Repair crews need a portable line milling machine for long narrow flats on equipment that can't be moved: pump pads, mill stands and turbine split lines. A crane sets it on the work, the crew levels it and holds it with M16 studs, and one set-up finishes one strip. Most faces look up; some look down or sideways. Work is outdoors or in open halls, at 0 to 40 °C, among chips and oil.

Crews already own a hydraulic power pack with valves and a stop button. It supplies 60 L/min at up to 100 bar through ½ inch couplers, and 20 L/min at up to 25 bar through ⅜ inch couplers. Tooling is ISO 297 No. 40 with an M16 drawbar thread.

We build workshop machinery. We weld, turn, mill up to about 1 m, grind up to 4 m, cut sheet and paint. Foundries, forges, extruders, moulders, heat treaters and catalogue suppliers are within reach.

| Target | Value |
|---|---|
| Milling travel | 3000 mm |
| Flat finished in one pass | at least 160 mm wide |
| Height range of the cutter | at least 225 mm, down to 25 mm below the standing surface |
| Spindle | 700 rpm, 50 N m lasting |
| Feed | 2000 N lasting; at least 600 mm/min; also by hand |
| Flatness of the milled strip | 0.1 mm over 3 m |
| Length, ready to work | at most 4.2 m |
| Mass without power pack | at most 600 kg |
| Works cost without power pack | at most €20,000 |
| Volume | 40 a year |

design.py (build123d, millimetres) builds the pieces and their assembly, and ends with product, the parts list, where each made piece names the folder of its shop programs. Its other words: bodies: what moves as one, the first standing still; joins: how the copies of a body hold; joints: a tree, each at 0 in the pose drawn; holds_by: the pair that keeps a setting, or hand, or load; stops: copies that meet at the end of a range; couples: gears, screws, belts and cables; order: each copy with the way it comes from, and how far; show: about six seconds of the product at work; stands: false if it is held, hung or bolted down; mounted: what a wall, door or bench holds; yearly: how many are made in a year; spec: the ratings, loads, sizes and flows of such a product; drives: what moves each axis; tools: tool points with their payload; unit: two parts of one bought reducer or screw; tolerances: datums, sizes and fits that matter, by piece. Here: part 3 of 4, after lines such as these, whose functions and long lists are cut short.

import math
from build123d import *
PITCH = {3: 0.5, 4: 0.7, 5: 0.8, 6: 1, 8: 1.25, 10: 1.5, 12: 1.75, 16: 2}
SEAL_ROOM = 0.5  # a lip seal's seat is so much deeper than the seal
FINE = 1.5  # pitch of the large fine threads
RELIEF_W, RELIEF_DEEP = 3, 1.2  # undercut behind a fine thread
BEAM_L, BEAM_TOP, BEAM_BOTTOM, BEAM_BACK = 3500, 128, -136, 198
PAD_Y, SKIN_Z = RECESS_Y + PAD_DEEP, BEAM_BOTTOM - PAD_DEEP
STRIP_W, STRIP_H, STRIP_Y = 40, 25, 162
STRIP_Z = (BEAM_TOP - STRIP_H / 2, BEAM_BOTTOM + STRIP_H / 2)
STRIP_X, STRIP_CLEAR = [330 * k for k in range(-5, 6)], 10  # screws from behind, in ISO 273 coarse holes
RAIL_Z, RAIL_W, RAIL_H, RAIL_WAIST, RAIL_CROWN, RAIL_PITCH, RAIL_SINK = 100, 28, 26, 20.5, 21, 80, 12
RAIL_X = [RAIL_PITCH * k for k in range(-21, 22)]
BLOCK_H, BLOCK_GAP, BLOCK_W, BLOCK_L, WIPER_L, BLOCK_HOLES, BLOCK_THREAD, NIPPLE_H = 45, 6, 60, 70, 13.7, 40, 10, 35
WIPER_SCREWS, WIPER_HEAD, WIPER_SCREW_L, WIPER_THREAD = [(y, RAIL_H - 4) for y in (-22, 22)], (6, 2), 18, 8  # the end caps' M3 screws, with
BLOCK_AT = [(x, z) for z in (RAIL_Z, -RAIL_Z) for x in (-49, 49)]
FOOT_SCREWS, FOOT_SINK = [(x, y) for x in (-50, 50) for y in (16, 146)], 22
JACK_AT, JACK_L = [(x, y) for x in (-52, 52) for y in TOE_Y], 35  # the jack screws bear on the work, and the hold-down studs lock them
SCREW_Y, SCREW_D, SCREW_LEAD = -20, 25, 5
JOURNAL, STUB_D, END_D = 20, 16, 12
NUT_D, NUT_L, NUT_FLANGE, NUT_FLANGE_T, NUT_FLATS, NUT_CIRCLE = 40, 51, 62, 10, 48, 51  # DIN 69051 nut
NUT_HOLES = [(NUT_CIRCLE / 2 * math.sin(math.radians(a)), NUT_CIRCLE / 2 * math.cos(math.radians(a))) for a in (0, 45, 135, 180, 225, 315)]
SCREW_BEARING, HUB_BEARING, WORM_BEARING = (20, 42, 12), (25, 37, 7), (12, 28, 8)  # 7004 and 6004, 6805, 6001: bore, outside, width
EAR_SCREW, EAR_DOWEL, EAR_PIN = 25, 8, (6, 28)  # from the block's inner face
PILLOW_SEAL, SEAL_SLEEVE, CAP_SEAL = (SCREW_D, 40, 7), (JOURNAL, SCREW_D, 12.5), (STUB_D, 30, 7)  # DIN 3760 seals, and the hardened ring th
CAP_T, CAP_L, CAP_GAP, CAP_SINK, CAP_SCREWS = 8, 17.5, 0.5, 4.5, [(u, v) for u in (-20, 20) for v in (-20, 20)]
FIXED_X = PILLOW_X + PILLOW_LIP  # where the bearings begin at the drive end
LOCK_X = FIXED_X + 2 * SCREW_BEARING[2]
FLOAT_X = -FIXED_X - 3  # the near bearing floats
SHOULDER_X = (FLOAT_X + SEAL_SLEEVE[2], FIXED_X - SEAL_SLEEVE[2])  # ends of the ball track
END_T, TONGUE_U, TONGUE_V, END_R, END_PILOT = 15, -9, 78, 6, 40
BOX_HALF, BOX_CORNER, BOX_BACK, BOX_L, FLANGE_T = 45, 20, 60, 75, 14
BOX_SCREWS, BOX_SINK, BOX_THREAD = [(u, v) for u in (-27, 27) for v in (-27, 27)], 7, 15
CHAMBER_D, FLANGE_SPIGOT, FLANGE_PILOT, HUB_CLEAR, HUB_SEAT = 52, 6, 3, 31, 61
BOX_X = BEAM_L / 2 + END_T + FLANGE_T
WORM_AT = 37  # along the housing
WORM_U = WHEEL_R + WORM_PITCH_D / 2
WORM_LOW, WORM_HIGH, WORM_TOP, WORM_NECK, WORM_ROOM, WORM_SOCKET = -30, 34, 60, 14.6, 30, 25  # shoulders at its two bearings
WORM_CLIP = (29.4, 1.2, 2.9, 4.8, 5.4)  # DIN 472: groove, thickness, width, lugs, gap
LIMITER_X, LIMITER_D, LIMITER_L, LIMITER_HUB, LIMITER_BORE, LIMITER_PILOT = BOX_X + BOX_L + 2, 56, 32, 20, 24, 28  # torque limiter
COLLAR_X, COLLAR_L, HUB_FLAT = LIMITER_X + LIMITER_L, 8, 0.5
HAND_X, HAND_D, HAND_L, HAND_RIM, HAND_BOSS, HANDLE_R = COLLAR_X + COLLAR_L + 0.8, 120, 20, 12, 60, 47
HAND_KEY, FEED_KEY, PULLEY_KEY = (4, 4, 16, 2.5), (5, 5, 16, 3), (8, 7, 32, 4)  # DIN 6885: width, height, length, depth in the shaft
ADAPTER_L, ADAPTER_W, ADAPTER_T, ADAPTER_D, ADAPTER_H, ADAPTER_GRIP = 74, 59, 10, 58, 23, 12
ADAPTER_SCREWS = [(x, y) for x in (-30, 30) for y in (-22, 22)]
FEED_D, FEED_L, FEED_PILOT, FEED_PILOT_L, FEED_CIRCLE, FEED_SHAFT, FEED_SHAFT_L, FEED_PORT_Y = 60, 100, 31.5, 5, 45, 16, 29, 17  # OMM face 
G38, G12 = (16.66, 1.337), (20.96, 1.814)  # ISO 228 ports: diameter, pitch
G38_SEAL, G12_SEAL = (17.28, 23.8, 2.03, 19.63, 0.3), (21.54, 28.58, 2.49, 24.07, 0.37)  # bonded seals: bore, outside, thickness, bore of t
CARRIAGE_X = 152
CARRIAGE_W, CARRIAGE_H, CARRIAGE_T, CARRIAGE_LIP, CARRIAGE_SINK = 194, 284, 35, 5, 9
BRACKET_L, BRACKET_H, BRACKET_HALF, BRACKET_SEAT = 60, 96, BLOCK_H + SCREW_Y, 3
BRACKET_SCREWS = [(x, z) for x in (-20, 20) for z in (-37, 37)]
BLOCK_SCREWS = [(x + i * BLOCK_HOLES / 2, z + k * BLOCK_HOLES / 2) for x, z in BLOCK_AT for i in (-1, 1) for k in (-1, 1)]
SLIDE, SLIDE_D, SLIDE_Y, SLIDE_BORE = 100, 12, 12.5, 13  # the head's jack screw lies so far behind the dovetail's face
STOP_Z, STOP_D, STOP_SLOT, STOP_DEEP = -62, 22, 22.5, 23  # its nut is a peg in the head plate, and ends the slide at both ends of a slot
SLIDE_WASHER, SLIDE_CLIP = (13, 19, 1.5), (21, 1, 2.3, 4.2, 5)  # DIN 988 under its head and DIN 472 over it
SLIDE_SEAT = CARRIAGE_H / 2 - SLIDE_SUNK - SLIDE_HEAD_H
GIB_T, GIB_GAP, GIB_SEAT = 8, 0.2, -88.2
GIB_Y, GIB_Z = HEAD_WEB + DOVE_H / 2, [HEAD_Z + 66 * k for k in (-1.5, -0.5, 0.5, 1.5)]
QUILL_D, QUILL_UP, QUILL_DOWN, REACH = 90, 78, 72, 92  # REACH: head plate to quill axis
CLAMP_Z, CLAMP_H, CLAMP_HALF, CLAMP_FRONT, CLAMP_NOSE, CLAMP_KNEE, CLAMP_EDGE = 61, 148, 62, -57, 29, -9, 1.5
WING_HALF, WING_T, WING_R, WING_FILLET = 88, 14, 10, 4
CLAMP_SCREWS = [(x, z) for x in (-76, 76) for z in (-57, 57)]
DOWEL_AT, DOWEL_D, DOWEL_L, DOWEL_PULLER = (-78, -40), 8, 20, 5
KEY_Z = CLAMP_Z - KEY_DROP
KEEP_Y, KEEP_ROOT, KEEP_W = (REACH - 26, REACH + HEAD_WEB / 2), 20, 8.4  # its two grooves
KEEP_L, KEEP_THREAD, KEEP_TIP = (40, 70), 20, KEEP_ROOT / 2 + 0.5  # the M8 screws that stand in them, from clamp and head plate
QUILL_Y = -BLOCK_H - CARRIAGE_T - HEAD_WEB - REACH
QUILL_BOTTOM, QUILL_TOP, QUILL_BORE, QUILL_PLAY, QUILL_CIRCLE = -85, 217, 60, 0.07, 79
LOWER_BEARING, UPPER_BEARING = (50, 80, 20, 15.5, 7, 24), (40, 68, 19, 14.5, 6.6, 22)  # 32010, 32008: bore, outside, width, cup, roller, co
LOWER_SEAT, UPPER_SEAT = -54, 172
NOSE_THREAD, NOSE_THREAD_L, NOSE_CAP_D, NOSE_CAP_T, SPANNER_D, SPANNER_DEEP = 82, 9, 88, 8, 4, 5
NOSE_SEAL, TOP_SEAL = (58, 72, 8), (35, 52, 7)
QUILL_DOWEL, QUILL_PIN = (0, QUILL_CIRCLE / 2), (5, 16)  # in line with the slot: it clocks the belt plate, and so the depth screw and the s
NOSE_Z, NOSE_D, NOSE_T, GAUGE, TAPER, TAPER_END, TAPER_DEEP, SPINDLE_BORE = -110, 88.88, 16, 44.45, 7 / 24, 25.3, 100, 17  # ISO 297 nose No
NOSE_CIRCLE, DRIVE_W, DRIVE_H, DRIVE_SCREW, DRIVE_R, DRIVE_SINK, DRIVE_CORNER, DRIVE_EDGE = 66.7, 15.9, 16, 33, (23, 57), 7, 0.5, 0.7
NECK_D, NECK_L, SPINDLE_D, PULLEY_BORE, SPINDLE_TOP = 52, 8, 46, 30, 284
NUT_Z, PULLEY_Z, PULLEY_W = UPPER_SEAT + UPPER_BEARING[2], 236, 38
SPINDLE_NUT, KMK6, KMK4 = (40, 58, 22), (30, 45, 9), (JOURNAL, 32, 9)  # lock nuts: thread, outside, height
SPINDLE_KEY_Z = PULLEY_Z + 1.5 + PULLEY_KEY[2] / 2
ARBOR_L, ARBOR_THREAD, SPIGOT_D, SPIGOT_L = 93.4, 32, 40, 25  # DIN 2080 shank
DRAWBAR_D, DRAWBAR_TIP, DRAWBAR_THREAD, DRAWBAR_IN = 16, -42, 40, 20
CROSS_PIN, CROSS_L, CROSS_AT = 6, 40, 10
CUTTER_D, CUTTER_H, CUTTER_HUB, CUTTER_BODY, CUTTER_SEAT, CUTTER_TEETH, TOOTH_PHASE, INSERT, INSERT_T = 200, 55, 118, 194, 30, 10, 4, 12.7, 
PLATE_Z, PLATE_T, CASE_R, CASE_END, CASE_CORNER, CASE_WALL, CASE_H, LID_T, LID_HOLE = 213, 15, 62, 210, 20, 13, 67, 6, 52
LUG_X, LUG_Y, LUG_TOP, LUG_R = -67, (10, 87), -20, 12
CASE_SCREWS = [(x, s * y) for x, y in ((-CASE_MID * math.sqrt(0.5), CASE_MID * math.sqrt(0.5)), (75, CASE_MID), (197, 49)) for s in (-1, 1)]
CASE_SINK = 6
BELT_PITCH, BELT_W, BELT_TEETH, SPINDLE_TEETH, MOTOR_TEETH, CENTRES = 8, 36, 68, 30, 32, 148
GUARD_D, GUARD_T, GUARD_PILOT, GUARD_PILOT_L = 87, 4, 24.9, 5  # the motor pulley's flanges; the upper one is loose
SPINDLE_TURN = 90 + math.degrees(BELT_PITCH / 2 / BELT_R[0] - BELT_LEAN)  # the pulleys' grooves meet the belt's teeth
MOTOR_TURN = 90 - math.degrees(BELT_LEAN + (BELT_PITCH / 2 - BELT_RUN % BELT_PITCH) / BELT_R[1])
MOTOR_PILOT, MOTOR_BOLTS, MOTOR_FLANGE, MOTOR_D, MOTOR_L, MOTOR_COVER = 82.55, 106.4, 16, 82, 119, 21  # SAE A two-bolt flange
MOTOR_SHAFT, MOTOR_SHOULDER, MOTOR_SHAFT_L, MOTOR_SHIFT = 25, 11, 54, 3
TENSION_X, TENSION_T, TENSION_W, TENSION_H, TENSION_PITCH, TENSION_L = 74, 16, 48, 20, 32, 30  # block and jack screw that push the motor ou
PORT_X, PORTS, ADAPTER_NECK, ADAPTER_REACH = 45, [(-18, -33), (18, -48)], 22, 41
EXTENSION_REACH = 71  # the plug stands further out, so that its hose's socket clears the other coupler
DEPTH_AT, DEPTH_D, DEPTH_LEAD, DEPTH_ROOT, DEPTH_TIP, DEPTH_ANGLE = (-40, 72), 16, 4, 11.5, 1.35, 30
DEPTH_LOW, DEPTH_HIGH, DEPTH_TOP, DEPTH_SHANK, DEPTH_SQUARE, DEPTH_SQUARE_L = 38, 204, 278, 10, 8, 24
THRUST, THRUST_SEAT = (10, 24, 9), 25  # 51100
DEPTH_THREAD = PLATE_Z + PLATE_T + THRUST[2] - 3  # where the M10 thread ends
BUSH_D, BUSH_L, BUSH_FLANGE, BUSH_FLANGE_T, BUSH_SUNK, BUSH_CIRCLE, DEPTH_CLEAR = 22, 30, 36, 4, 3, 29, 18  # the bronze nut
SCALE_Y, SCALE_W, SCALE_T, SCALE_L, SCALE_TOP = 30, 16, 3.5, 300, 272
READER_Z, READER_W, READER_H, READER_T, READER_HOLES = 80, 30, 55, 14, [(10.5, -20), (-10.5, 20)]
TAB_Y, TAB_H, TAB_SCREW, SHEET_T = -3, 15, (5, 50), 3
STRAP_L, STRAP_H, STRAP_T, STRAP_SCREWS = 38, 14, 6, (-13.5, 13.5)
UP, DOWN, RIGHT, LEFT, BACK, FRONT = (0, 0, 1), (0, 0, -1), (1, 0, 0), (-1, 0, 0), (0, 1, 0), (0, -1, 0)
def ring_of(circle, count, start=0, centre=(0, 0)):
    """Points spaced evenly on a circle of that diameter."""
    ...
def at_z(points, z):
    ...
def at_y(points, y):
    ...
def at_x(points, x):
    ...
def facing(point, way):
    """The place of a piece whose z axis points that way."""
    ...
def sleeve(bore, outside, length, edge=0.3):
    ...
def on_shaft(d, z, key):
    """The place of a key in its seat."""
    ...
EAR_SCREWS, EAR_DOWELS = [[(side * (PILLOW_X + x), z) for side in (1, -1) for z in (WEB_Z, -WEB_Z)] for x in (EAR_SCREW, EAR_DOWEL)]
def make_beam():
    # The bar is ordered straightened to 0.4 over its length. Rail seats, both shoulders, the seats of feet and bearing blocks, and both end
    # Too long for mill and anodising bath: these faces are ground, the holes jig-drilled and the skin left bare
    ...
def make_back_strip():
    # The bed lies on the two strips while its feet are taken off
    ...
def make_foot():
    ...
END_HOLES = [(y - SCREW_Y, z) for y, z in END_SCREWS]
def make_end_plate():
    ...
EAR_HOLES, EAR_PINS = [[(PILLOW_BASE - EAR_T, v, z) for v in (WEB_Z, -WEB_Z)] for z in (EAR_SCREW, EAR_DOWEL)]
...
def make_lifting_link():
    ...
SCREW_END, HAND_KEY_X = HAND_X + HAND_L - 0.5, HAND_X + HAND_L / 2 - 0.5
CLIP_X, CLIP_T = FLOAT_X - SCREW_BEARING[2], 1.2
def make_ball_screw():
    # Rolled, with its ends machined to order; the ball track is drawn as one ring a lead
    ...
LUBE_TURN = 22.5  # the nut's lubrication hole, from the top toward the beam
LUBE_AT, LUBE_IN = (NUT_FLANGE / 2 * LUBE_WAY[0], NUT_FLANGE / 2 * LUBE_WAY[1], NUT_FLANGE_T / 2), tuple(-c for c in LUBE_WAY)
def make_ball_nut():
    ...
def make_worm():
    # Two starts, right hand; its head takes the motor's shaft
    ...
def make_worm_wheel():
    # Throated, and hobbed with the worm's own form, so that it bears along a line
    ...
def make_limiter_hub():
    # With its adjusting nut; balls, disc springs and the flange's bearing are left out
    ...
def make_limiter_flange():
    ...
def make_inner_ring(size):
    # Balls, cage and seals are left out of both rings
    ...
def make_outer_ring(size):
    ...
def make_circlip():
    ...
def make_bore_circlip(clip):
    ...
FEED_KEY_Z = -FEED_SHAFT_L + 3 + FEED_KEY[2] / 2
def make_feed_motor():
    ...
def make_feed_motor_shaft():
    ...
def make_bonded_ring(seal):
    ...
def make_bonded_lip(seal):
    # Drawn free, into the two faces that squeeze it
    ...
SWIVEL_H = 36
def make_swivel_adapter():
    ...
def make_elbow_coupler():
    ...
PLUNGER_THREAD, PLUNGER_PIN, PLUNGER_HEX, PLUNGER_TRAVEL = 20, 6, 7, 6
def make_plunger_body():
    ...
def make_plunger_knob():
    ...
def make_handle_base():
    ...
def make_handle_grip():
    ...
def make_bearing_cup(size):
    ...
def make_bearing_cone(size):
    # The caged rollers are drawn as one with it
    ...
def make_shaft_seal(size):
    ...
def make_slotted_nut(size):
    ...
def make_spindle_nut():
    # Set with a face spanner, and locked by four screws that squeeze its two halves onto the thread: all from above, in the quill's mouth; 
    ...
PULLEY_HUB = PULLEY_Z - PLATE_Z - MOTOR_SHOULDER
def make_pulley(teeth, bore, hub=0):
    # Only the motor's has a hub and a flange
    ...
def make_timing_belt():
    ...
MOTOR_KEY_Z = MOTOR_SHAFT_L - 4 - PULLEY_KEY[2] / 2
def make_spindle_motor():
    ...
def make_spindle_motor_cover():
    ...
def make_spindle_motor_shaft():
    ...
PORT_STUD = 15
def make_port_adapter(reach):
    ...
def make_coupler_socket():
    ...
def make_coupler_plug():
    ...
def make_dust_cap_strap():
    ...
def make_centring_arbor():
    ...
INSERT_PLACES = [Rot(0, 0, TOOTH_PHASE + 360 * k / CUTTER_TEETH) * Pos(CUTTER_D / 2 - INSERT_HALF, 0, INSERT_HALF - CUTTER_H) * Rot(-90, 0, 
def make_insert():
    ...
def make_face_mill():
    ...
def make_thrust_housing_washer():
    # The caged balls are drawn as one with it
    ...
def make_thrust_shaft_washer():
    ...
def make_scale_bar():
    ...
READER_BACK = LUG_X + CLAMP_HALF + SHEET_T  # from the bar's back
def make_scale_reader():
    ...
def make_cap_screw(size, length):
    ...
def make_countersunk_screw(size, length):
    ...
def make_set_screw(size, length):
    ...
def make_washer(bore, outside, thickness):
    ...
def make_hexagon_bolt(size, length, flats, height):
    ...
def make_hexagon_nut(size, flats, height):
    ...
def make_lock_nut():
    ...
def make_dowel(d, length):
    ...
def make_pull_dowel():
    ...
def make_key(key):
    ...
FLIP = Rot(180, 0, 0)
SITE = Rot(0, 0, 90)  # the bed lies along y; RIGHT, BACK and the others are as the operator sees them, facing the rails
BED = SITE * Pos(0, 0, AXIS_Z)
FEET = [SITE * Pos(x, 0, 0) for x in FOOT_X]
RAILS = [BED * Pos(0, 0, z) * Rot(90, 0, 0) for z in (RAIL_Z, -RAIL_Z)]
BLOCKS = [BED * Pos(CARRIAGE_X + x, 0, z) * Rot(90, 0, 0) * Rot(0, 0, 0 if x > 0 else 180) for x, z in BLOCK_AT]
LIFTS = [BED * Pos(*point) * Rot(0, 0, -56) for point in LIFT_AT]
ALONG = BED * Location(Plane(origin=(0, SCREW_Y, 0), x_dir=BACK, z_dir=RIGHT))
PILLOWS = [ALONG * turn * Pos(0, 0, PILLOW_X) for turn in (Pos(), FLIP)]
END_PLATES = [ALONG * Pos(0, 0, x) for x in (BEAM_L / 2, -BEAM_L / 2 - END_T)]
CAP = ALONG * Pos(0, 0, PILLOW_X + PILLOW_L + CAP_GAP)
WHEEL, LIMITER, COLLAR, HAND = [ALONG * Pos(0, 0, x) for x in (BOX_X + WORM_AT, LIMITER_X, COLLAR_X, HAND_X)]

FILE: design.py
HANDLE, PLUNGER = HAND * Pos(*HANDLE_AT, HAND_RIM) * Rot(0, 0, -60), HAND * Pos(*PLUNGER_AT, HAND_L)
WORM = BED * Pos(BOX_X + WORM_AT, SCREW_Y + WORM_U, 0)
ADAPTER = WORM * Pos(0, 0, BOX_HALF)
FEED_MOTOR = ADAPTER * Pos(0, 0, ADAPTER_H)
FEED_PORTS = [FEED_MOTOR * Pos(0, y, FEED_L) * Rot(0, 0, turn) for y, turn in ((FEED_PORT_Y, 26), (-FEED_PORT_Y, -20))]
FEED_SEALS = [port * Pos(0, 0, z) for z in (0, G38_SEAL[2] + SWIVEL_H) for port in FEED_PORTS]
FIXED_BEARINGS = [ALONG * Pos(0, 0, FIXED_X + k * SCREW_BEARING[2]) for k in range(2)]
HUB_BEARINGS = [ALONG * Pos(0, 0, BOX_X + FLANGE_SPIGOT - HUB_BEARING[2]), ALONG * Pos(0, 0, BOX_X + HUB_SEAT), WORM * Pos(0, 0, WORM_HIGH)]
CARRIAGE = BED * Pos(CARRIAGE_X, -BLOCK_H, 0)
NUT = ALONG * Pos(0, 0, CARRIAGE_X + BRACKET_L / 2)
JACK = CARRIAGE * Pos(*SLIDE_MOUTH[:2])
SLIDER = BED * Pos(CARRIAGE_X, QUILL_Y + REACH, 0)
HEAD = BED * Pos(CARRIAGE_X, QUILL_Y, 0)
CLAMP = HEAD * Pos(0, 0, CLAMP_Z)
DEPTH = HEAD * Pos(*DEPTH_AT)
BUSH = DEPTH * Pos(0, 0, CLAMP_Z + CLAMP_H / 2 - BUSH_SUNK)
THRUSTS = [DEPTH * Pos(0, 0, PLATE_Z + THRUST[2]) * FLIP, DEPTH * Pos(0, 0, PLATE_Z + PLATE_T)]
LOWER, UPPER = HEAD * Pos(0, 0, LOWER_SEAT) * FLIP, HEAD * Pos(0, 0, UPPER_SEAT)
SPINDLE = HEAD * Rot(0, 0, SPINDLE_TURN)
NOSE = SPINDLE * Pos(0, 0, NOSE_Z)
PLATE = HEAD * Pos(0, 0, PLATE_Z)
LID = PLATE * Pos(0, 0, PLATE_T + CASE_H)
MOTOR = PLATE * Pos(CENTRES, 0, 0)
MOTOR_OUT = MOTOR * Rot(0, 0, MOTOR_TURN)
GUARD = MOTOR * Pos(0, 0, PULLEY_Z + PULLEY_W - PLATE_Z)
TENSION = PLATE * Pos(TENSION_X, 0, 0)
MOTOR_PORTS = [MOTOR * Location(Plane(origin=point, x_dir=BACK, z_dir=RIGHT)) for point in at_x(PORTS, PORT_X)]
MOTOR_SEALS = MOTOR_PORTS + [port * Pos(0, 0, G12_SEAL[2] + reach) for port, reach in zip(MOTOR_PORTS, (ADAPTER_REACH, EXTENSION_REACH))]
SCALE = HEAD * Location(Plane(origin=(LUG_X, SCALE_Y, 0), x_dir=FRONT, z_dir=LEFT))
STRAP = SCALE * Pos(0, PLATE_Z + PLATE_T / 2, 0)
TAB = HEAD * Location(Plane(origin=(-CLAMP_HALF - SHEET_T, 0, 0), x_dir=BACK, z_dir=RIGHT))
WASHER_T, HAND_WASHER, M8_HEX = 2, (5.3, 16, 3), (13, 5.3, 6.8)  # M8: across flats, height of head and of nut
EAR_SEATS = [pillow * facing(point, LEFT) for pillow in PILLOWS for point in EAR_HOLES]
MOTOR_SEATS = [PLATE * facing(point, DOWN) for point in at_z(MOTOR_TAPS, -MOTOR_FLANGE)]
WING_SEATS = [CLAMP * facing(point, FRONT) for point in at_y(CLAMP_SCREWS, REACH - WING_T)]


def seats(place, points, way):
    """Places of screws whose heads look that way."""
    return [place * facing(point, way) for point in points]


if __name__ == "__main__":
    rail, plug, block, seals, nipple = make_rail(), make_rail_plug(), make_runner_block(), make_block_seals(), make_grease_nipple()
    strip, foot, end_plate, pillow = make_back_strip(), make_foot(), make_end_plate(), make_bearing_block()
    lifting_point, lifting_link, swivel, elbow = make_lifting_point(), make_lifting_link(), make_swivel_adapter(), make_elbow_coupler()
    screw_inner, screw_outer = make_inner_ring(SCREW_BEARING), make_outer_ring(SCREW_BEARING)
    hub_inner, hub_outer = make_inner_ring(HUB_BEARING), make_outer_ring(HUB_BEARING)
    housing_washer, shaft_washer, wiper_screw = make_thrust_housing_washer(), make_thrust_shaft_washer(), make_wiper_screw()
    pillow_seal, seal_sleeve, ear_pin = make_shaft_seal(PILLOW_SEAL), sleeve(*SEAL_SLEEVE), make_dowel(*EAR_PIN)
    g38_ring, g38_lip, g12_ring, g12_lip = make_bonded_ring(G38_SEAL), make_bonded_lip(G38_SEAL), make_bonded_ring(G12_SEAL), make_bonded_lip(G12_SEAL)
    drive_key, insert, washer = make_drive_key(), make_insert(), make_washer(10.5, 20, WASHER_T)
    m3x10, m4x12, m5x20, m6x16, m6x20, m6x35 = [make_cap_screw(*size) for size in ((3, 10), (4, 12), (5, 20), (6, 16), (6, 20), (6, 35))]
    m8x30, m8x35, m10x30, m10x35, m12x35, m12x45, m12x60 = [make_cap_screw(*size) for size in ((8, 30), (8, 35), (10, 30), (10, 35), (12, JACK_L), (12, 45), (12, 60))]
    flat3x6, flat4x16, flat8x60, set10x20 = make_countersunk_screw(3, 6), make_countersunk_screw(4, 16), make_countersunk_screw(8, 60), make_set_screw(10, 20)
    assembly = Compound(children=[
        BED * make_beam(),  # Beam-1
        *[BED * Pos(0, STRIP_Y, z) * strip for z in STRIP_Z],  # Back strip
        *[place * flat8x60 for place in seats(BED, at_y([(x, z) for z in STRIP_Z for x in STRIP_X], STRIP_Y + STRIP_W), BACK)],  # Strip screw
        *[place * foot for place in FEET],  # Foot
        *[place * m12x60 for sole in FEET for place in seats(sole, at_z(FOOT_SCREWS, FOOT_SINK), DOWN)],  # Foot screw
        *[sole * Pos(x, y, JACK_L) * m12x35 for sole in FEET[1:] for x, y in JACK_AT],  # Jack screw
        *[place * lifting_point for place in LIFTS],  # Lifting point
        *[place * Pos(0, 0, LIFT_EYE) * Rot(0, 32.5, 0) * lifting_link for place in LIFTS],  # Lifting link
        *[place * rail for place in RAILS],  # Profile rail
        *[place * Pos(x, 0, RAIL_H - RAIL_SINK) * m8x30 for place in RAILS for x in RAIL_X],  # Rail screw
        *[place * Pos(x, 0, RAIL_H) * plug for place in RAILS for x in RAIL_X],  # Rail plug
        *[place * end_plate for place in END_PLATES],  # End plate
        *[place * m10x35 for place in seats(END_PLATES[0], at_z(END_HOLES, END_T), UP) + seats(END_PLATES[1], at_z(END_HOLES, 0), DOWN)],  # End plate screw
        *[place * pillow for place in PILLOWS],  # Bearing block
        *[place * Pos(0, 0, SEAL_ROOM) * pillow_seal for place in PILLOWS],  # Bearing block seal
        *[place * ear_pin for place in seats(BED, at_y(EAR_DOWELS, PAD_Y - EAR_PIN[1] / 2), BACK)],  # Bearing block dowel
        *[place * washer for place in EAR_SEATS],  # Bearing block washer
        *[place * Pos(0, 0, WASHER_T) * m10x35 for place in EAR_SEATS],  # Bearing block screw
        CAP * make_bearing_cap(),  # Bearing cap-1
        CAP * Pos(0, 0, CAP_L - SEAL_ROOM) * FLIP * make_shaft_seal(CAP_SEAL),  # Bearing cap seal-1
        *[place * m4x12 for place in seats(CAP, at_z(CAP_SCREWS, CAP_T - CAP_SINK), UP)],  # Bearing cap screw
        *[place * screw_outer for place in FIXED_BEARINGS],  # Fixed bearing outer ring
        *[place * screw_inner for place in FIXED_BEARINGS],  # Fixed bearing inner ring
        ALONG * Pos(0, 0, CLIP_X) * screw_outer,  # Floating bearing outer ring-1
        ALONG * Pos(0, 0, CLIP_X) * screw_inner,  # Floating bearing inner ring-1
        ALONG * make_ball_screw(),  # Ball screw-1
        *[ALONG * Pos(0, 0, x) * seal_sleeve for x in (SHOULDER_X[1], FLOAT_X)],  # Seal sleeve
        ALONG * Pos(0, 0, LOCK_X) * make_slotted_nut(KMK4),  # Ball screw lock nut-1
        ALONG * Pos(0, 0, CLIP_X - CLIP_T) * make_circlip(),  # Circlip-1
        ALONG * Pos(0, 0, BOX_X - FLANGE_T) * make_gearbox_flange(),  # Gearbox flange-1
        ALONG * Pos(0, 0, BOX_X) * make_gearbox_housing(),  # Gearbox housing-1
        *[place * m6x35 for place in seats(END_PLATES[0], at_z(BOX_SCREWS, BOX_SINK), DOWN)],  # Gearbox screw
        *[place * hub_outer for place in HUB_BEARINGS],  # Gear bearing outer ring
        *[place * hub_inner for place in HUB_BEARINGS],  # Gear bearing inner ring
        WORM * Pos(0, 0, WORM_START) * make_outer_ring(WORM_BEARING),  # Worm bearing outer ring-1
        WORM * Pos(0, 0, WORM_START) * make_inner_ring(WORM_BEARING),  # Worm bearing inner ring-1
        WORM * Pos(0, 0, WORM_START - WORM_CLIP[1]) * make_bore_circlip(WORM_CLIP),  # Worm circlip-1
        WORM * make_worm(),  # Worm-1
        WHEEL * make_wheel_shaft(),  # Wheel shaft-1
        WHEEL * make_worm_wheel(),  # Worm wheel-1
        ALONG * Pos(0, 0, BOX_X) * facing(BOX_NIPPLE, RIGHT) * nipple,  # Gearbox nipple-1
        LIMITER * make_limiter_hub(),  # Torque limiter hub-1
        LIMITER * make_limiter_flange(),  # Torque limiter flange-1
        LIMITER * facing((LIMITER_BORE / 2 - HUB_FLAT + 16, 0, LIMITER_HUB / 2), RIGHT) * make_set_screw(6, 16),  # Limiter set screw, thread lock-1
        COLLAR * make_clutch_collar(),  # Clutch collar-1
        *[place * flat4x16 for place in seats(COLLAR, at_z(COLLAR_SCREWS, COLLAR_L), UP)],  # Collar screw, thread lock
        ALONG * on_shaft(END_D, HAND_KEY_X, HAND_KEY) * make_key(HAND_KEY),  # Handwheel key-1
        HAND * make_handwheel(),  # Handwheel-1
        HAND * Pos(0, 0, HAND_L) * make_washer(*HAND_WASHER),  # Handwheel washer-1
        HAND * Pos(0, 0, HAND_L + HAND_WASHER[2]) * m5x20,  # Handwheel screw, thread lock-1
        HANDLE * make_handle_base(),  # Handle base-1
        HANDLE * make_handle_grip(),  # Handle grip-1
        PLUNGER * make_plunger_body(),  # Index plunger body-1
        PLUNGER * make_plunger_knob(),  # Index plunger pin-1
        ADAPTER * make_motor_adapter(),  # Motor adapter-1
        *[place * m6x20 for place in seats(ADAPTER, at_z(ADAPTER_SCREWS, ADAPTER_T), UP)],  # Adapter screw
        FEED_MOTOR * make_feed_motor(),  # Feed motor-1
        FEED_MOTOR * make_feed_motor_shaft(),  # Feed motor shaft-1
        FEED_MOTOR * on_shaft(FEED_SHAFT, FEED_KEY_Z, FEED_KEY) * make_key(FEED_KEY),  # Feed motor key-1
        *[place * m6x20 for place in seats(FEED_MOTOR, at_z(FEED_SCREWS, -ADAPTER_GRIP), DOWN)],  # Feed motor screw
        *[place * g38_ring for place in FEED_SEALS],  # Feed port seal ring
        *[place * g38_lip for place in FEED_SEALS],  # Feed port seal lip
        *[place * Pos(0, 0, G38_SEAL[2]) * swivel for place in FEED_SEALS[:2]],  # Swivel adapter
        *[place * Pos(0, 0, G38_SEAL[2]) * elbow for place in FEED_SEALS[2:]],  # Elbow coupler
        *[place * block for place in BLOCKS],  # Runner block
        *[place * seals for place in BLOCKS],  # Block seals
        *[place * wiper_screw for block_place in BLOCKS for way in (RIGHT, LEFT) for place in seats(block_place, at_x(WIPER_SCREWS, way[0] * (BLOCK_L / 2 + WIPER_L - WIPER_HEAD[1])), way)],  # Block seal screw
        *[place * facing((BLOCK_L / 2 + WIPER_L, 0, NIPPLE_H), RIGHT) * nipple for place in BLOCKS],  # Grease nipple
        CARRIAGE * make_carriage_plate(),  # Carriage plate-1
        *[place * m8x35 for place in seats(CARRIAGE, at_y(BLOCK_SCREWS + BRACKET_SCREWS, CARRIAGE_SINK - CARRIAGE_T), FRONT)],  # Carriage screw
        BED * Pos(CARRIAGE_X, SCREW_Y, 0) * make_nut_bracket(),  # Nut bracket-1
        NUT * make_ball_nut(),  # Ball nut-1

        NUT * Pos(*LUBE_AT) * Rot(0, 0, 180 - LUBE_TURN) * Rot(90, 0, 0) * Rot(0, 0, 90) * make_grease_nipple(angled=True),  # Ball nut nipple-1
        *[place * m6x20 for place in seats(NUT, at_z(NUT_HOLES, NUT_FLANGE_T), UP)],  # Ball nut screw
        SLIDER * make_head_plate(),  # Head plate-1
        SLIDER * make_gib(),  # Gib-1
        *[place * set10x20 for place in seats(SLIDER, [(GIB_SEAT - 20, GIB_Y, z) for z in GIB_Z[1:3]], LEFT)],  # Gib screw
        *[place * set10x20 for place in seats(SLIDER, [(GIB_SEAT - 20, GIB_Y, z) for z in GIB_Z[::3]], LEFT)],  # Gib adjusting screw, thread lock
        JACK * Location(Plane(origin=(0, 0, STOP_Z), x_dir=UP, z_dir=BACK)) * make_slide_nut(),  # Slide nut-1
        JACK * Pos(0, 0, SLIDE_SEAT - SLIDE_WASHER[2]) * make_washer(*SLIDE_WASHER),  # Slide screw washer-1
        JACK * make_slide_screw(),  # Slide screw-1
        JACK * Pos(0, 0, SLIDE_CLIP_Z) * make_bore_circlip(SLIDE_CLIP),  # Slide screw circlip-1
        CLAMP * make_quill_clamp(),  # Quill clamp-1
        *[place * washer for place in WING_SEATS],  # Clamp washer
        *[place * Pos(0, 0, WASHER_T) * m10x35 for place in WING_SEATS],  # Clamp screw
        *[place * m8x35 for place in seats(CLAMP, PINCH_AT, FRONT)],  # Pinch screw
        CLAMP * facing((DOWEL_AT[0], REACH - DOWEL_L / 2, DOWEL_AT[1]), BACK) * make_pull_dowel(),  # Clamp dowel-1
        HEAD * Location(Plane(origin=(0, 0, KEY_Z), x_dir=UP, z_dir=BACK)) * make_guide_key(),  # Guide key-1
        HEAD * facing((KEEP_TIP + KEEP_L[0], KEEP_Y[0], KEY_Z), RIGHT) * make_cap_screw(8, KEEP_L[0]),  # Guide key screw-1
        HEAD * Pos(0, KEEP_Y[1], KEY_Z + KEEP_TIP + KEEP_L[1]) * make_cap_screw(8, KEEP_L[1]),  # Pivot screw-1
        BUSH * make_depth_nut(),  # Depth nut-1
        *[place * m3x10 for place in seats(BUSH, at_z(BUSH_SCREWS, BUSH_FLANGE_T), UP)],  # Depth nut screw
        DEPTH * make_depth_screw(),  # Depth screw-1
        *[place * housing_washer for place in THRUSTS],  # Thrust bearing housing washer
        *[place * shaft_washer for place in THRUSTS],  # Thrust bearing shaft washer
        THRUSTS[1] * Pos(0, 0, THRUST[2]) * make_lock_nut(),  # Depth screw lock nut-1
        HEAD * make_quill(),  # Quill-1
        LOWER * make_bearing_cup(LOWER_BEARING),  # Lower bearing outer ring-1
        LOWER * make_bearing_cone(LOWER_BEARING),  # Lower bearing inner ring-1
        UPPER * make_bearing_cup(UPPER_BEARING),  # Upper bearing outer ring-1
        UPPER * make_bearing_cone(UPPER_BEARING),  # Upper bearing inner ring-1
        HEAD * Pos(0, 0, QUILL_BOTTOM) * make_nose_cap(),  # Nose cap-1
        HEAD * Pos(0, 0, QUILL_BOTTOM) * make_shaft_seal(NOSE_SEAL),  # Nose seal-1
        SPINDLE * make_spindle(),  # Spindle-1
        SPINDLE * Pos(0, 0, NUT_Z) * make_spindle_nut(),  # Spindle lock nut-1
        HEAD * Pos(*QUILL_DOWEL, QUILL_TOP - QUILL_PIN[1] / 2) * make_dowel(*QUILL_PIN),  # Quill dowel-1
        PLATE * make_belt_plate(),  # Belt plate-1
        *[place * m6x20 for place in seats(PLATE, at_z(QUILL_SCREWS, PLATE_T), UP)],  # Quill screw
        PLATE * Pos(0, 0, PLATE_T - 0.3) * FLIP * make_shaft_seal(TOP_SEAL),  # Top seal-1
        SPINDLE * on_shaft(PULLEY_BORE, SPINDLE_KEY_Z, PULLEY_KEY) * make_key(PULLEY_KEY),  # Spindle key-1
        SPINDLE * Pos(0, 0, PULLEY_Z) * make_pulley(SPINDLE_TEETH, PULLEY_BORE),  # Spindle pulley-1
        SPINDLE * Pos(0, 0, PULLEY_Z + PULLEY_W) * make_slotted_nut(KMK6),  # Pulley lock nut-1
        MOTOR * make_spindle_motor(),  # Spindle motor-1
        MOTOR * make_spindle_motor_cover(),  # Spindle motor end cover-1
        MOTOR_OUT * make_spindle_motor_shaft(),  # Spindle motor shaft-1
        *[place * washer for place in MOTOR_SEATS],  # Spindle motor washer
        *[place * Pos(0, 0, WASHER_T) * m10x30 for place in MOTOR_SEATS],  # Spindle motor screw
        MOTOR_OUT * on_shaft(MOTOR_SHAFT, MOTOR_KEY_Z, PULLEY_KEY) * make_key(PULLEY_KEY),  # Spindle motor key-1
        MOTOR_OUT * Pos(0, 0, PULLEY_Z - PLATE_Z) * make_pulley(MOTOR_TEETH, MOTOR_SHAFT, PULLEY_HUB),  # Motor pulley-1
        GUARD * make_pulley_flange(),  # Pulley flange-1
        GUARD * Pos(0, 0, GUARD_T) * make_cap_screw(8, 25),  # Motor pulley screw, thread lock-1
        TENSION * make_tension_block(),  # Tension block-1
        *[place * m8x30 for place in seats(TENSION, at_z(TENSION_SCREWS, -TENSION_H), DOWN)],  # Tension block screw
        MOTOR * facing((-PORT_X - M8_HEX[1], 0, TENSION_MOUTH[2]), RIGHT) * make_hexagon_bolt(8, TENSION_L, *M8_HEX[:2]),  # Tension screw-1
        TENSION * facing(TENSION_MOUTH, RIGHT) * make_hexagon_nut(8, *M8_HEX[::2]),  # Tension lock nut-1
        HEAD * Pos(0, 0, PULLEY_Z + PULLEY_W / 2) * make_timing_belt(),  # Timing belt-1
        PLATE * Pos(0, 0, PLATE_T) * make_belt_housing(),  # Belt housing-1
        *[place * m5x20 for place in seats(PLATE, at_z(CASE_SCREWS, CASE_SINK), DOWN)],  # Belt housing screw
        LID * make_belt_lid(),  # Belt lid-1
        *[place * flat4x16 for place in seats(LID, at_z(CASE_SCREWS, LID_T), UP)],  # Lid screw
        *[place * g12_ring for place in MOTOR_SEALS],  # Spindle port seal ring
        *[place * g12_lip for place in MOTOR_SEALS],  # Spindle port seal lip
        MOTOR_SEALS[0] * Pos(0, 0, G12_SEAL[2]) * make_port_adapter(ADAPTER_REACH),  # Port adapter-1
        MOTOR_SEALS[1] * Pos(0, 0, G12_SEAL[2]) * make_port_adapter(EXTENSION_REACH),  # Port extension-1
        MOTOR_SEALS[2] * Pos(0, 0, G12_SEAL[2]) * make_coupler_socket(),  # Coupler socket-1
        MOTOR_SEALS[3] * Pos(0, 0, G12_SEAL[2]) * make_coupler_plug(),  # Coupler plug-1
        MOTOR_SEALS[0] * Pos(0, 0, G12_SEAL[2] + ADAPTER_NECK + 1) * make_dust_cap_strap(),  # Dust cap strap-1
        SCALE * make_scale_bar(),  # Scale bar-1
        SCALE * Pos(0, READER_Z, 0) * make_scale_reader(),  # Scale reader-1
        STRAP * make_scale_clamp(),  # Scale clamp-1
        *[STRAP * Pos(x, 0, STRAP_T) * m4x12 for x in STRAP_SCREWS],  # Scale clamp screw
        TAB * make_scale_bracket(),  # Scale bracket-1
        *[place * flat3x6 for place in seats(TAB, at_z(READER_SCREWS, SHEET_T), UP)],  # Reader screw
        TAB * facing((*TAB_SCREW, 0), DOWN) * m4x12,  # Scale bracket screw-1
        *[NOSE * Rot(0, 0, turn) * drive_key for turn in (0, 180)],  # Drive key
        *[place * m6x16 for place in seats(NOSE, at_z(DRIVE_SCREWS, DRIVE_SINK - DRIVE_H / 2), DOWN)],  # Drive key screw, thread lock
        NOSE * make_centring_arbor(),  # Centring arbor-1
        SPINDLE * make_drawbar(),  # Drawbar-1
        SPINDLE * Pos(0, 0, SPINDLE_TOP) * make_drawbar_head(),  # Drawbar head-1
        SPINDLE * facing((-CROSS_L / 2, 0, SPINDLE_TOP + CROSS_AT), RIGHT) * make_dowel(CROSS_PIN, CROSS_L),  # Drawbar pin-1
        NOSE * make_face_mill(),  # Face mill-1
        *[NOSE * place * insert for place in INSERT_PLACES],  # Cutter insert
        *[place * m12x45 for place in seats(NOSE, at_z(CUTTER_SCREWS, -CUTTER_SEAT), DOWN)],  # Cutter screw
        HEAD * make_cutter_guard(),  # Cutter guard-1
        *[place * m6x20 for place in seats(HEAD, HANGER_HOLES, FRONT)],  # Guard screw
    ])


# Product

def copies(name, last, first=1):
    return [f"{name}-{k}" for k in range(first, last + 1)]


def single(*names):
    return [f"{name}-1" for name in names]


def threads(points, way, d, depth, pitch=None, male=False):
    return [{"male": male, "d": d, "pitch": pitch or PITCH[d], "from": list(p), "to": [c + depth * w for c, w in zip(p, way)]} for p in points]


def stud(z, way, d, depth, pitch=None):
    return threads([(0, 0, z)], way, d, depth, pitch, male=True)


def socket(z, way, d, depth, pitch=None):
    return threads([(0, 0, z)], way, d, depth, pitch)


def made(folder, material, finish, **more):
    return {"folder": folder, "material": material, "finish": finish, **more}


def bought(name, material, finish, grams=None, **more):
    return {"bought": name, "material": material, "finish": finish, **({"grams": grams} if grams else {}), **more}


def standard(name, finish="blackened steel"):
    return {"bought": name, "finish": finish}


def parallel_key(key):
    return bought(f"parallel key DIN6885 A {key[0]} x {key[1]} x {key[2]}, steel C45", "steel C45", "bright steel")


def put(names, way=None, travel=60, **more):
    return {"put": names, **({"from": where(SITE, way), "travel": travel} if way else {}), **more}


def group(name, *steps):
    return {"group": name, "steps": list(steps)}


def rings(name, k=1):
    return [f"{name} outer ring-{k}", f"{name} inner ring-{k}"]


def port_seals(name, *numbers):
    return [f"{name} port seal {part}-{k}" for k in numbers for part in ("ring", "lip")]


def thrust_bearing(k):
    return [f"Thrust bearing housing washer-{k}", f"Thrust bearing shaft washer-{k}"]


def where(place, point=(0, 0, 0)):
    return [round(c, 4) for c in (place * Pos(*point)).position]


C45, S235, ALLOY, CASE_STEEL = "steel C45", "mild steel S235", "alloy steel 42CrMo4", "case-hardening steel 16MnCr5"
ALUMINIUM, BRONZE, STAINLESS, IRON = "aluminium 6061-T6", "phosphor bronze", "stainless steel 304", "cast iron"
BLACK, GROUND, BRIGHT, RED, GREY, BEARING_STEEL = "blackened steel", "ground steel", "bright steel", "#e0282c paint", "#c6c6c2 paint", "bearing steel 100Cr6"
BLOCK_UNIT, SCREW_UNIT = "profile rail carriage 30, standard, 38.7 kN, with end seals", "ball screw and nut 25 x 5, thread 3404 long, 16.9 kN"
FEED_UNIT, MOTOR_UNIT = "orbital hydraulic motor, OMM mount, end ports, 12.5 cm3, 16 N m, 1550 rpm", "orbital hydraulic motor, SAE A flange, 80 cm3, 150 N m, 770 rpm"
PLUNGER_UNIT, SCALE_UNIT = "index plunger M12x1.5, pin 6, travel 6, with rest position", "digital linear scale, upright, 200 mm, with its own coin cell"
CUTTER_UNIT, LIFT_UNIT = "face mill 200, 45 degrees, bored to order for a No. 40 nose, with ten SEKT 1204 carbide inserts", "swivel lifting point M16 with link, 1.1 t"
FIXED_UNIT, THRUST_UNIT = "angular contact ball bearing 7004, 20 x 42 x 12, matched for pairs", "single direction thrust bearing 51100"
LOWER_UNIT, UPPER_UNIT = "taper roller bearing 32010, 50 x 80 x 20", "taper roller bearing 32008, 40 x 68 x 19"
HANDLE_UNIT = "fold-away revolving handle 20 x 50, M8, with a detent at each end"
LIMITER_UNIT = "ball-detent torque limiter 56, flange type, bore 24, 2.5 to 10 N m, set and sealed at 3.5 N m"
G38_UNIT, G12_UNIT = "bonded seal G 3/8, 17.28 x 23.8 x 2.03, nitrile, 400 bar", "bonded seal G 1/2, 21.54 x 28.58 x 2.49, nitrile, 400 bar"
RAIL_HOLES, STRIP_HOLES, WIPER_COUNT = 2 * len(RAIL_X), 2 * len(STRIP_X), 2 * len(WIPER_SCREWS) * len(BLOCK_AT)
TURN_PER_MM, LIFT_PER_MM = 360 / SCREW_LEAD, -360 / PITCH[SLIDE_D]
FEED_FORCE, SPINDLE_TORQUE = 2000, 50  # N and N m in a lasting cut
FEED_BAR, SPINDLE_BAR = 25, 100  # the power pack's relief valves

product = {
    "name": "Portable line milling machine",
    "yearly": 40,
    "pieces": {
        "Beam": made("beam", ALUMINIUM, "aluminium"),
        "Back strip": made("back_strip", S235, "#2e2e32 paint"),
        "Foot": made("foot", S235, BLACK),
        "End plate": made("end_plate", S235, BLACK),
        "Bearing block": made("bearing_block", C45, BLACK),
        "Bearing cap": made("bearing_cap", C45, BLACK),
        "Gearbox flange": made("gearbox_flange", C45, BLACK),
        "Gearbox housing": made("gearbox_housing", ALUMINIUM, "anodised aluminium"),
        "Wheel shaft": made("wheel_shaft", C45, GROUND),
        "Clutch collar": made("clutch_collar", C45, "zinc steel"),
        "Handwheel": made("handwheel", ALUMINIUM, "#a81c22 paint", threads=threads([(*PLUNGER_AT, HAND_L)], DOWN, 12, HAND_L, FINE)),
        "Motor adapter": made("motor_adapter", C45, BLACK),
        "Carriage plate": made("carriage_plate", C45, BLACK),
        "Nut bracket": made("nut_bracket", C45, BLACK),
        "Head plate": made("head_plate", C45, BLACK),
        "Gib": made("gib", BRONZE, "bronze"),
        "Slide screw": made("slide_screw", ALLOY, BRIGHT, threads=stud(SLIDE_TIP, UP, SLIDE_D, SLIDE_THREAD - SLIDE_TIP)),
        "Slide nut": made("slide_nut", IRON, BLACK, threads=threads([(STOP_D / 2, 0, 0)], LEFT, SLIDE_D, STOP_D)),
        "Quill clamp": made("quill_clamp", C45, RED),
        "Guide key": made("guide_key", ALLOY, BRIGHT),
        "Quill": made("quill", C45, "chrome", threads=socket(QUILL_BOTTOM, UP, NOSE_THREAD, NOSE_THREAD_L + 1, FINE)),
        "Spindle": made("spindle", CASE_STEEL, BLACK, threads=stud(NUT_Z, UP, SPINDLE_NUT[0], SPINDLE_NUT[2], FINE) + stud(SPINDLE_TOP, DOWN, KMK6[0], SPINDLE_TOP - PULLEY_Z - PULLEY_W, FINE)),
        "Nose cap": made("nose_cap", C45, BLACK, threads=stud(RELIEF_W, UP, NOSE_THREAD, NOSE_THREAD_L - RELIEF_W, FINE)),
        "Drive key": made("drive_key", ALLOY, BRIGHT),
        "Drawbar": made("drawbar", ALLOY, BRIGHT, threads=stud(DRAWBAR_TIP, UP, DRAWBAR_D, DRAWBAR_THREAD) + stud(SPINDLE_TOP + DRAWBAR_IN, DOWN, DRAWBAR_D, KNOB_THREAD)),
        "Drawbar head": made("drawbar_head", ALLOY, BLACK, threads=socket(0, UP, DRAWBAR_D, KNOB_THREAD)),
        "Belt plate": made("belt_plate", C45, BLACK),
        "Tension block": made("tension_block", C45, BLACK),
        "Pulley flange": made("pulley_flange", C45, BLACK),
        "Belt housing": made("belt_housing", ALUMINIUM, GREY),
        "Belt lid": made("belt_lid", ALUMINIUM, GREY),
        "Cutter guard": made("cutter_guard", S235, RED),
        "Depth screw": made("depth_screw", ALLOY, BRIGHT, threads=stud(DEPTH_THREAD, UP, DEPTH_SHANK, DEPTH_TOP - DEPTH_SQUARE_L - DEPTH_THREAD)),
        "Depth nut": made("depth_nut", BRONZE, "bronze"),
        "Scale clamp": made("scale_clamp", ALUMINIUM, "aluminium"),
        "Scale bracket": made("scale_bracket", STAINLESS, "stainless steel"),
        "Lifting point": bought(LIFT_UNIT, "forged steel", RED, 240, threads=stud(0, DOWN, 16, LIFT_STUD)),
        "Lifting link": bought(LIFT_UNIT, "forged steel", RED, 90),
        "Profile rail": bought("profile rail 30, 3500 long", "bearing steel", GROUND, 15650),
        "Rail plug": bought("profile rail cap C8", "acetal (POM)", "#1f9d78 plastic"),
        "Runner block": bought(BLOCK_UNIT, "bearing steel", GROUND, 820, threads=threads(at_z(ring_of(BLOCK_HOLES * math.sqrt(2), 4, 45), BLOCK_H), DOWN, 8, BLOCK_THREAD)
                               + threads(at_x(WIPER_SCREWS, BLOCK_L / 2), LEFT, 3, WIPER_THREAD) + threads(at_x(WIPER_SCREWS, -BLOCK_L / 2), RIGHT, 3, WIPER_THREAD)),
        "Block seals": bought(BLOCK_UNIT, "PA6-GF30", "#c8382c plastic", 60, threads=threads([(BLOCK_L / 2 + WIPER_L, 0, NIPPLE_H)], LEFT, 6, 7)),
        "Block seal screw": bought(BLOCK_UNIT, STAINLESS, "stainless steel", threads=stud(0, DOWN, 3, WIPER_SCREW_L)),
        "Grease nipple": bought("grease nipple M6 for profile rail carriages", "mild steel", "zinc steel", threads=stud(0, DOWN, 6, NIPPLE_THREAD)),
        "Gearbox nipple": bought("grease nipple M6, DIN 71412 A, straight", "zinc steel", "zinc steel", 3.1, threads=stud(0, DOWN, 6, NIPPLE_THREAD)),
        "Ball nut nipple": bought("grease nipple M6, DIN 71412 C, 90 degrees", "zinc steel", "zinc steel", 8.3, threads=stud(0, DOWN, 6, NIPPLE_THREAD)),
        "Ball screw": bought(SCREW_UNIT, "hardened shaft steel", BRIGHT, 12400,
                             threads=stud(SHOULDER_X[0], UP, SCREW_D, SHOULDER_X[1] - SHOULDER_X[0], SCREW_LEAD) + stud(LOCK_X + 1, UP, JOURNAL, BEAM_L / 2 - LOCK_X - 1, 1) + socket(SCREW_END, DOWN, 5, 20)),
        "Ball nut": bought(SCREW_UNIT, "bearing steel", GROUND, 400, threads=socket(NUT_FLANGE_T, DOWN, SCREW_D, NUT_L, SCREW_LEAD) + threads([LUBE_AT], LUBE_IN, 6, 8)),
        "Ball screw lock nut": bought("lock nut KMK4, M20 x 1, with locking screw", C45, BLACK, threads=socket(0, UP, JOURNAL, KMK4[2], 1)),
        "Circlip": bought("shaft circlip DIN 471 20 x 1.2, groove 19 x 1.3", "spring steel", BLACK, flexible=True),
        "Worm circlip": bought("bore circlip DIN 472 28 x 1.2, groove 29.4 x 1.3", "spring steel", BLACK, flexible=True),
        "Slide screw circlip": bought("bore circlip DIN 472 20 x 1, groove 21 x 1.1", "spring steel", BLACK, flexible=True),
        "Slide screw washer": bought("hardened support washer DIN 988 S 13 x 19 x 1.5", "spring steel", GROUND),
        "Seal sleeve": bought("hardened and ground inner ring IR 20 x 25 x 12.5", BEARING_STEEL, GROUND),
        "Bearing block seal": bought("rotary shaft seal 25 x 40 x 7, type AS, nbr", "rubber", "black rubber", 12),
        "Bearing cap seal": bought("rotary shaft seal 16 x 30 x 7, type A, nbr", "rubber", "black rubber", 7),
        "Worm": bought("case-hardened and ground worm, module 2, 2 starts, right hand, with its ends machined to order", CASE_STEEL, GROUND),
        "Worm wheel": bought("throated bronze worm wheel, module 2, 20 teeth, for a 2-start worm at 30 centres, bore 27", BRONZE, "bronze"),
        "Torque limiter hub": bought(LIMITER_UNIT, ALLOY, BRIGHT, 290, threads=threads([(LIMITER_D / 2, 0, LIMITER_HUB / 2)], LEFT, 6, (LIMITER_D - LIMITER_BORE) / 2)),
        "Torque limiter flange": bought(LIMITER_UNIT, ALLOY, BRIGHT, 180, threads=threads(at_z(COLLAR_SCREWS, LIMITER_L), DOWN, 4, 10)),
        "Fixed bearing outer ring": bought(FIXED_UNIT, BEARING_STEEL, GROUND, 44),
        "Fixed bearing inner ring": bought(FIXED_UNIT, BEARING_STEEL, GROUND, 24),
        "Floating bearing outer ring": {"bought": "BEARING 6004"},
        "Floating bearing inner ring": {"bought": "BEARING 6004"},
        "Gear bearing outer ring": {"bought": "BEARING 6805"},
        "Gear bearing inner ring": {"bought": "BEARING 6805"},
        "Worm bearing outer ring": {"bought": "BEARING 6001"},
        "Worm bearing inner ring": {"bought": "BEARING 6001"},
        "Handle base": bought(HANDLE_UNIT, "mild steel", BLACK, 25, threads=stud(0, DOWN, 8, 11)),
        "Handle grip": bought(HANDLE_UNIT, "PA6-GF30", "black plastic", 35),
        "Index plunger body": bought(PLUNGER_UNIT, "zinc steel", "zinc steel", 16, threads=stud(-1, DOWN, 12, PLUNGER_THREAD - 1, FINE)),
        "Index plunger pin": bought(PLUNGER_UNIT, "steel pin, blackened, with a pa6 knob", "black", 16),
        "Feed motor": bought(FEED_UNIT, "cast iron", "#26282c paint", 1850,
                             threads=threads(at_z(FEED_SCREWS, 0), UP, 6, 10) + threads([(0, y, FEED_L) for y in (-FEED_PORT_Y, FEED_PORT_Y)], DOWN, G38[0], 13, G38[1])),
        "Feed motor shaft": bought(FEED_UNIT, ALLOY, GROUND),
        "Swivel adapter": bought("hydraulic swivel adapter G3/8", "mild steel", "#c9b56a metal", threads=stud(0, DOWN, G38[0], 11, G38[1]) + socket(SWIVEL_H, DOWN, G38[0], 12, G38[1])),
        "Elbow coupler": bought("hydraulic quick coupler 3/8 with elbow G3/8", "mild steel", "zinc steel", threads=stud(0, DOWN, G38[0], 12, G38[1])),
        "Feed port seal ring": bought(G38_UNIT, "zinc steel", "zinc steel", 2.25),
        "Feed port seal lip": bought(G38_UNIT, "rubber", "black rubber", 0.17),
        "Spindle port seal ring": bought(G12_UNIT, "zinc steel", "zinc steel", 3.62),
        "Spindle port seal lip": bought(G12_UNIT, "rubber", "black rubber", 0.28),
        "Thrust bearing housing washer": bought(THRUST_UNIT, BEARING_STEEL, GROUND, 12.4),
        "Thrust bearing shaft washer": bought(THRUST_UNIT, BEARING_STEEL, GROUND, 7.6),
        "Lower bearing outer ring": bought(LOWER_UNIT, BEARING_STEEL, GROUND, 120),
        "Lower bearing inner ring": bought(LOWER_UNIT, BEARING_STEEL, GROUND, 250),
        "Upper bearing outer ring": bought(UPPER_UNIT, BEARING_STEEL, GROUND, 89),
        "Upper bearing inner ring": bought(UPPER_UNIT, BEARING_STEEL, GROUND, 181),
        "Nose seal": bought("radial lip seal 58 x 72 x 8, nbr", "rubber", "black rubber", 24),
        "Top seal": bought("radial lip seal 35 x 52 x 7, nbr", "rubber", "black rubber", 15),
        "Spindle lock nut": bought("precision lock nut M40 x 1.5, 58 x 22, with face holes and axial locking screws", C45, BLACK, threads=socket(0, UP, SPINDLE_NUT[0], SPINDLE_NUT[2], FINE)),
        "Pulley lock nut": bought("lock nut KMK6, M30 x 1.5, with locking screw", C45, BLACK, threads=socket(0, UP, KMK6[0], KMK6[2], FINE)),
        "Spindle pulley": bought("timing pulley 8M, 30 teeth, for a 36 belt, no flanges, bore 30 with keyway", C45, BLACK),
        "Motor pulley": bought("timing pulley 8M, 32 teeth, for a 36 belt, one flange, bore 25 with keyway", C45, BLACK),
        "Timing belt": bought("timing belt 8M-544-36, 8 mm pitch, polyurethane with carbon cord, 8.5 kW on 30 teeth at 750 rpm", "TPU", "black rubber", 92),
        "Spindle motor": bought(MOTOR_UNIT, "cast iron", "#26282c paint", 4300, threads=threads(at_x(PORTS, PORT_X), LEFT, G12[0], 15, G12[1])),
        "Spindle motor end cover": bought(MOTOR_UNIT, "cast iron", "#6a665e paint", 700),
        "Spindle motor shaft": bought(MOTOR_UNIT, ALLOY, GROUND, 500, threads=socket(MOTOR_SHAFT_L, DOWN, 8, 18)),
        "Port adapter": bought("hydraulic adapter G1/2, long", "mild steel", BLACK, threads=stud(0, DOWN, G12[0], PORT_STUD, G12[1]) + stud(ADAPTER_REACH, UP, G12[0], PORT_STUD, G12[1])),
        "Port extension": bought("hydraulic adapter G1/2, extra long", "mild steel", BLACK, threads=stud(0, DOWN, G12[0], PORT_STUD, G12[1]) + stud(EXTENSION_REACH, UP, G12[0], PORT_STUD, G12[1])),
        "Coupler socket": bought("hydraulic quick coupler 1/2, socket, G1/2", "mild steel", "chrome", threads=socket(0, UP, G12[0], 15, G12[1])),
        "Coupler plug": bought("hydraulic quick coupler 1/2, plug, G1/2", "mild steel", "chrome", threads=socket(0, UP, G12[0], 15, G12[1])),
        "Dust cap strap": bought("dust ring for a 1/2 quick coupler", "rubber", "black rubber"),
        "Scale bar": bought(SCALE_UNIT, "stainless steel 420", "stainless steel", 130),
        "Scale reader": bought(SCALE_UNIT, "ABS", "black plastic", 55, threads=threads(at_z(READER_HOLES, READER_BACK), UP, 3, 5)),
        "Centring arbor": bought("centring arbor DIN 6356, 40 taper, spigot 40", CASE_STEEL, GROUND, threads=socket(ARBOR_L, DOWN, DRAWBAR_D, ARBOR_THREAD)),
        "Face mill": bought(CUTTER_UNIT, ALLOY, "nickel"),
        "Cutter insert": bought(CUTTER_UNIT, "carbide", "#4a423c metal"),
        "Handwheel key": parallel_key(HAND_KEY),
        "Feed motor key": parallel_key(FEED_KEY),
        "Spindle motor key": parallel_key(PULLEY_KEY),
        "Spindle key": parallel_key(PULLEY_KEY),
        "Handwheel washer": bought("hardened shaft end washer 5.3 x 16 x 3", C45, BLACK),
        "Bearing block washer": standard("ISO7089 M10"),
        "Spindle motor washer": standard("ISO7089 M10"),
        "Clamp washer": standard("ISO7089 M10"),
        "Depth screw lock nut": standard("ISO7040 M10", "zinc steel"),
        "Clamp dowel": bought("hardened pull dowel ISO 8735 8 x 20, tapped M5", BEARING_STEEL, GROUND),
        "Bearing block dowel": standard("ISO2338 6x28", GROUND),
        "Quill dowel": standard("ISO2338 5x16", GROUND),
        "Tension screw": standard("ISO4017 M8x30"),
        "Tension lock nut": standard("ISO4032 M8"),
        "Drawbar pin": standard("ISO2338 6x40", GROUND),
        "Strip screw": standard("ISO10642 M8x60"),
        "Lid screw": standard("ISO10642 M4x16", "zinc steel"),
        "Reader screw": standard("ISO10642 M3x6", "zinc steel"),
        "Collar screw, thread lock": standard("ISO10642 M4x16", "zinc steel"),
        "Limiter set screw, thread lock": standard("ISO4026 M6x16"),
        "Gib screw": standard("ISO4026 M10x20", "zinc steel"),
        "Gib adjusting screw, thread lock": standard("ISO4026 M10x20", "zinc steel"),
        "Depth nut screw": standard("ISO4762 M3x10"),
        "Bearing cap screw": standard("ISO4762 M4x12"),
        "Scale clamp screw": standard("ISO4762 M4x12"),
        "Scale bracket screw": standard("ISO4762 M4x12", "zinc steel"),
        "Handwheel screw, thread lock": standard("ISO4762 M5x20"),
        "Belt housing screw": standard("ISO4762 M5x20"),
        "Drive key screw, thread lock": standard("ISO4762 M6x16"),
        "Adapter screw": standard("ISO4762 M6x20"),
        "Feed motor screw": standard("ISO4762 M6x20"),
        "Ball nut screw": standard("ISO4762 M6x20"),
        "Quill screw": standard("ISO4762 M6x20"),
        "Guard screw": standard("ISO4762 M6x20"),
        "Gearbox screw": standard("ISO4762 M6x35"),
        "Motor pulley screw, thread lock": standard("ISO4762 M8x25"),
        "Rail screw": standard("ISO4762 M8x30"),
        "Tension block screw": standard("ISO4762 M8x30"),
        "Carriage screw": standard("ISO4762 M8x35"),
        "Pinch screw": standard("ISO4762 M8x35"),
        "Guide key screw": standard("ISO4762 M8x40"),
        "Pivot screw": standard("ISO4762 M8x70"),
        "Spindle motor screw": standard("ISO4762 M10x30"),
        "End plate screw": standard("ISO4762 M10x35"),
        "Bearing block screw": standard("ISO4762 M10x35"),
        "Clamp screw": standard("ISO4762 M10x35"),
        "Jack screw": standard("ISO4762 M12x35"),
        "Cutter screw": standard("ISO4762 M12x45"),
        "Foot screw": standard("ISO4762 M12x60"),
    },
    "bodies": {
        "bed": ["Beam-1"],
        # Worm wheel, limiter and collar turn with the screw only while the plunger is in and the limiter holds; for hand feed the plunger is drawn back
        "feed screw": [*single("Ball screw", "Ball screw lock nut", "Circlip", "Floating bearing inner ring", "Handwheel key", "Handwheel", "Handwheel washer", "Handwheel screw, thread lock", "Handle base",
                               "Index plunger body", "Wheel shaft", "Worm wheel", "Torque limiter hub", "Torque limiter flange", "Limiter set screw, thread lock", "Clutch collar"),
                       *copies("Collar screw, thread lock", 4), *copies("Seal sleeve", 2), *copies("Fixed bearing inner ring", 2), *copies("Gear bearing inner ring", 2)],
        "plunger": ["Index plunger pin-1"],
        "handle": ["Handle grip-1"],
        "worm": [*single("Worm", "Worm bearing inner ring", "Feed motor shaft", "Feed motor key"), "Gear bearing inner ring-3"],
        "carriage": [*single("Carriage plate", "Nut bracket", "Ball nut", "Ball nut nipple", "Slide screw washer", "Slide screw circlip"), *copies("Runner block", 4), *copies("Block seals", 4),
                     *copies("Block seal screw", WIPER_COUNT), *copies("Grease nipple", 4), *copies("Carriage screw", 20), *copies("Ball nut screw", 6)],
        "slide screw": ["Slide screw-1"],
        "head": [*single("Head plate", "Gib", "Slide nut", "Quill clamp", "Clamp dowel", "Guide key", "Guide key screw", "Pivot screw", "Depth nut", "Scale reader", "Scale bracket", "Scale bracket screw"),
                 *copies("Gib screw", 2), *copies("Gib adjusting screw, thread lock", 2), *copies("Clamp washer", 4), *copies("Clamp screw", 4), *copies("Pinch screw", 2),
                 *copies("Depth nut screw", 3), *copies("Reader screw", 2)],
        "quill": [*single("Quill", "Lower bearing outer ring", "Upper bearing outer ring", "Nose cap", "Nose seal", "Belt plate", "Top seal", "Spindle motor", "Spindle motor end cover", "Timing belt",
                          "Belt housing", "Belt lid", "Port adapter", "Port extension", "Coupler socket", "Coupler plug", "Dust cap strap", "Scale bar", "Scale clamp",
                          "Quill dowel", "Tension block", "Tension screw", "Tension lock nut", "Cutter guard"),
                  *copies("Quill screw", 6), *copies("Spindle motor washer", 2), *copies("Spindle motor screw", 2), *copies("Belt housing screw", 6), *copies("Lid screw", 6),
                  *copies("Scale clamp screw", 2), *copies("Thrust bearing housing washer", 2), *copies("Tension block screw", 2), *copies("Guard screw", 3), *port_seals("Spindle", 1, 2, 3, 4)],
        "depth screw": [*single("Depth screw", "Depth screw lock nut"), *copies("Thrust bearing shaft washer", 2)],
        "spindle": [*single("Spindle", "Lower bearing inner ring", "Upper bearing inner ring", "Spindle lock nut", "Spindle key", "Spindle pulley", "Pulley lock nut", "Centring arbor", "Drawbar",
                            "Drawbar head", "Drawbar pin", "Face mill"),
                    *copies("Drive key", 2), *copies("Drive key screw, thread lock", 2), *copies("Cutter insert", CUTTER_TEETH), *copies("Cutter screw", 4)],
        "motor shaft": single("Spindle motor shaft", "Spindle motor key", "Motor pulley", "Pulley flange", "Motor pulley screw, thread lock"),
    },
    "joins": [
        # Plugs, lip seals and dowels are drawn at their nominal size; they grip because they are sold slightly oversize
        *[[f"Rail plug-{k + 1}", f"Profile rail-{k // len(RAIL_X) + 1}", "press"] for k in range(RAIL_HOLES)],
        *[[f"Lifting link-{k}", f"Lifting point-{k}", "linked"] for k in (1, 2)],
        *[[f"Gear bearing inner ring-{k}", "Wheel shaft-1", "press"] for k in (1, 2)],
        *[[f"Bearing block seal-{k}", f"Bearing block-{k}", "press"] for k in (1, 2)],
        *[[dowel, "Beam-1", "press"] for dowel in copies("Bearing block dowel", 4)],
        ["Bearing cap seal-1", "Bearing cap-1", "press"],
        ["Seal sleeve-2", "Ball screw-1", "press"],
        ["Worm wheel-1", "Wheel shaft-1", "press"],
        ["Quill dowel-1", "Quill-1", "press"],
        ["Gear bearing inner ring-3", "Worm-1", "press"],
        ["Worm bearing inner ring-1", "Worm-1", "press"],
        ["Floating bearing inner ring-1", "Ball screw-1", "press"],
        ["Lower bearing outer ring-1", "Quill-1", "press"],
        ["Upper bearing outer ring-1", "Quill-1", "press"],
        ["Lower bearing inner ring-1", "Spindle-1", "press"],
        ["Nose seal-1", "Nose cap-1", "press"],
        ["Top seal-1", "Belt plate-1", "press"],
        ["Clamp dowel-1", "Quill clamp-1", "press"],
        ["Upper bearing inner ring-1", "Spindle-1", "press"],
        ["Drawbar pin-1", "Drawbar head-1", "press"],
        ["Dust cap strap-1", "Port adapter-1", "press"],
        ["Scale clamp-1", "Scale bar-1", "clamp"],
    ],
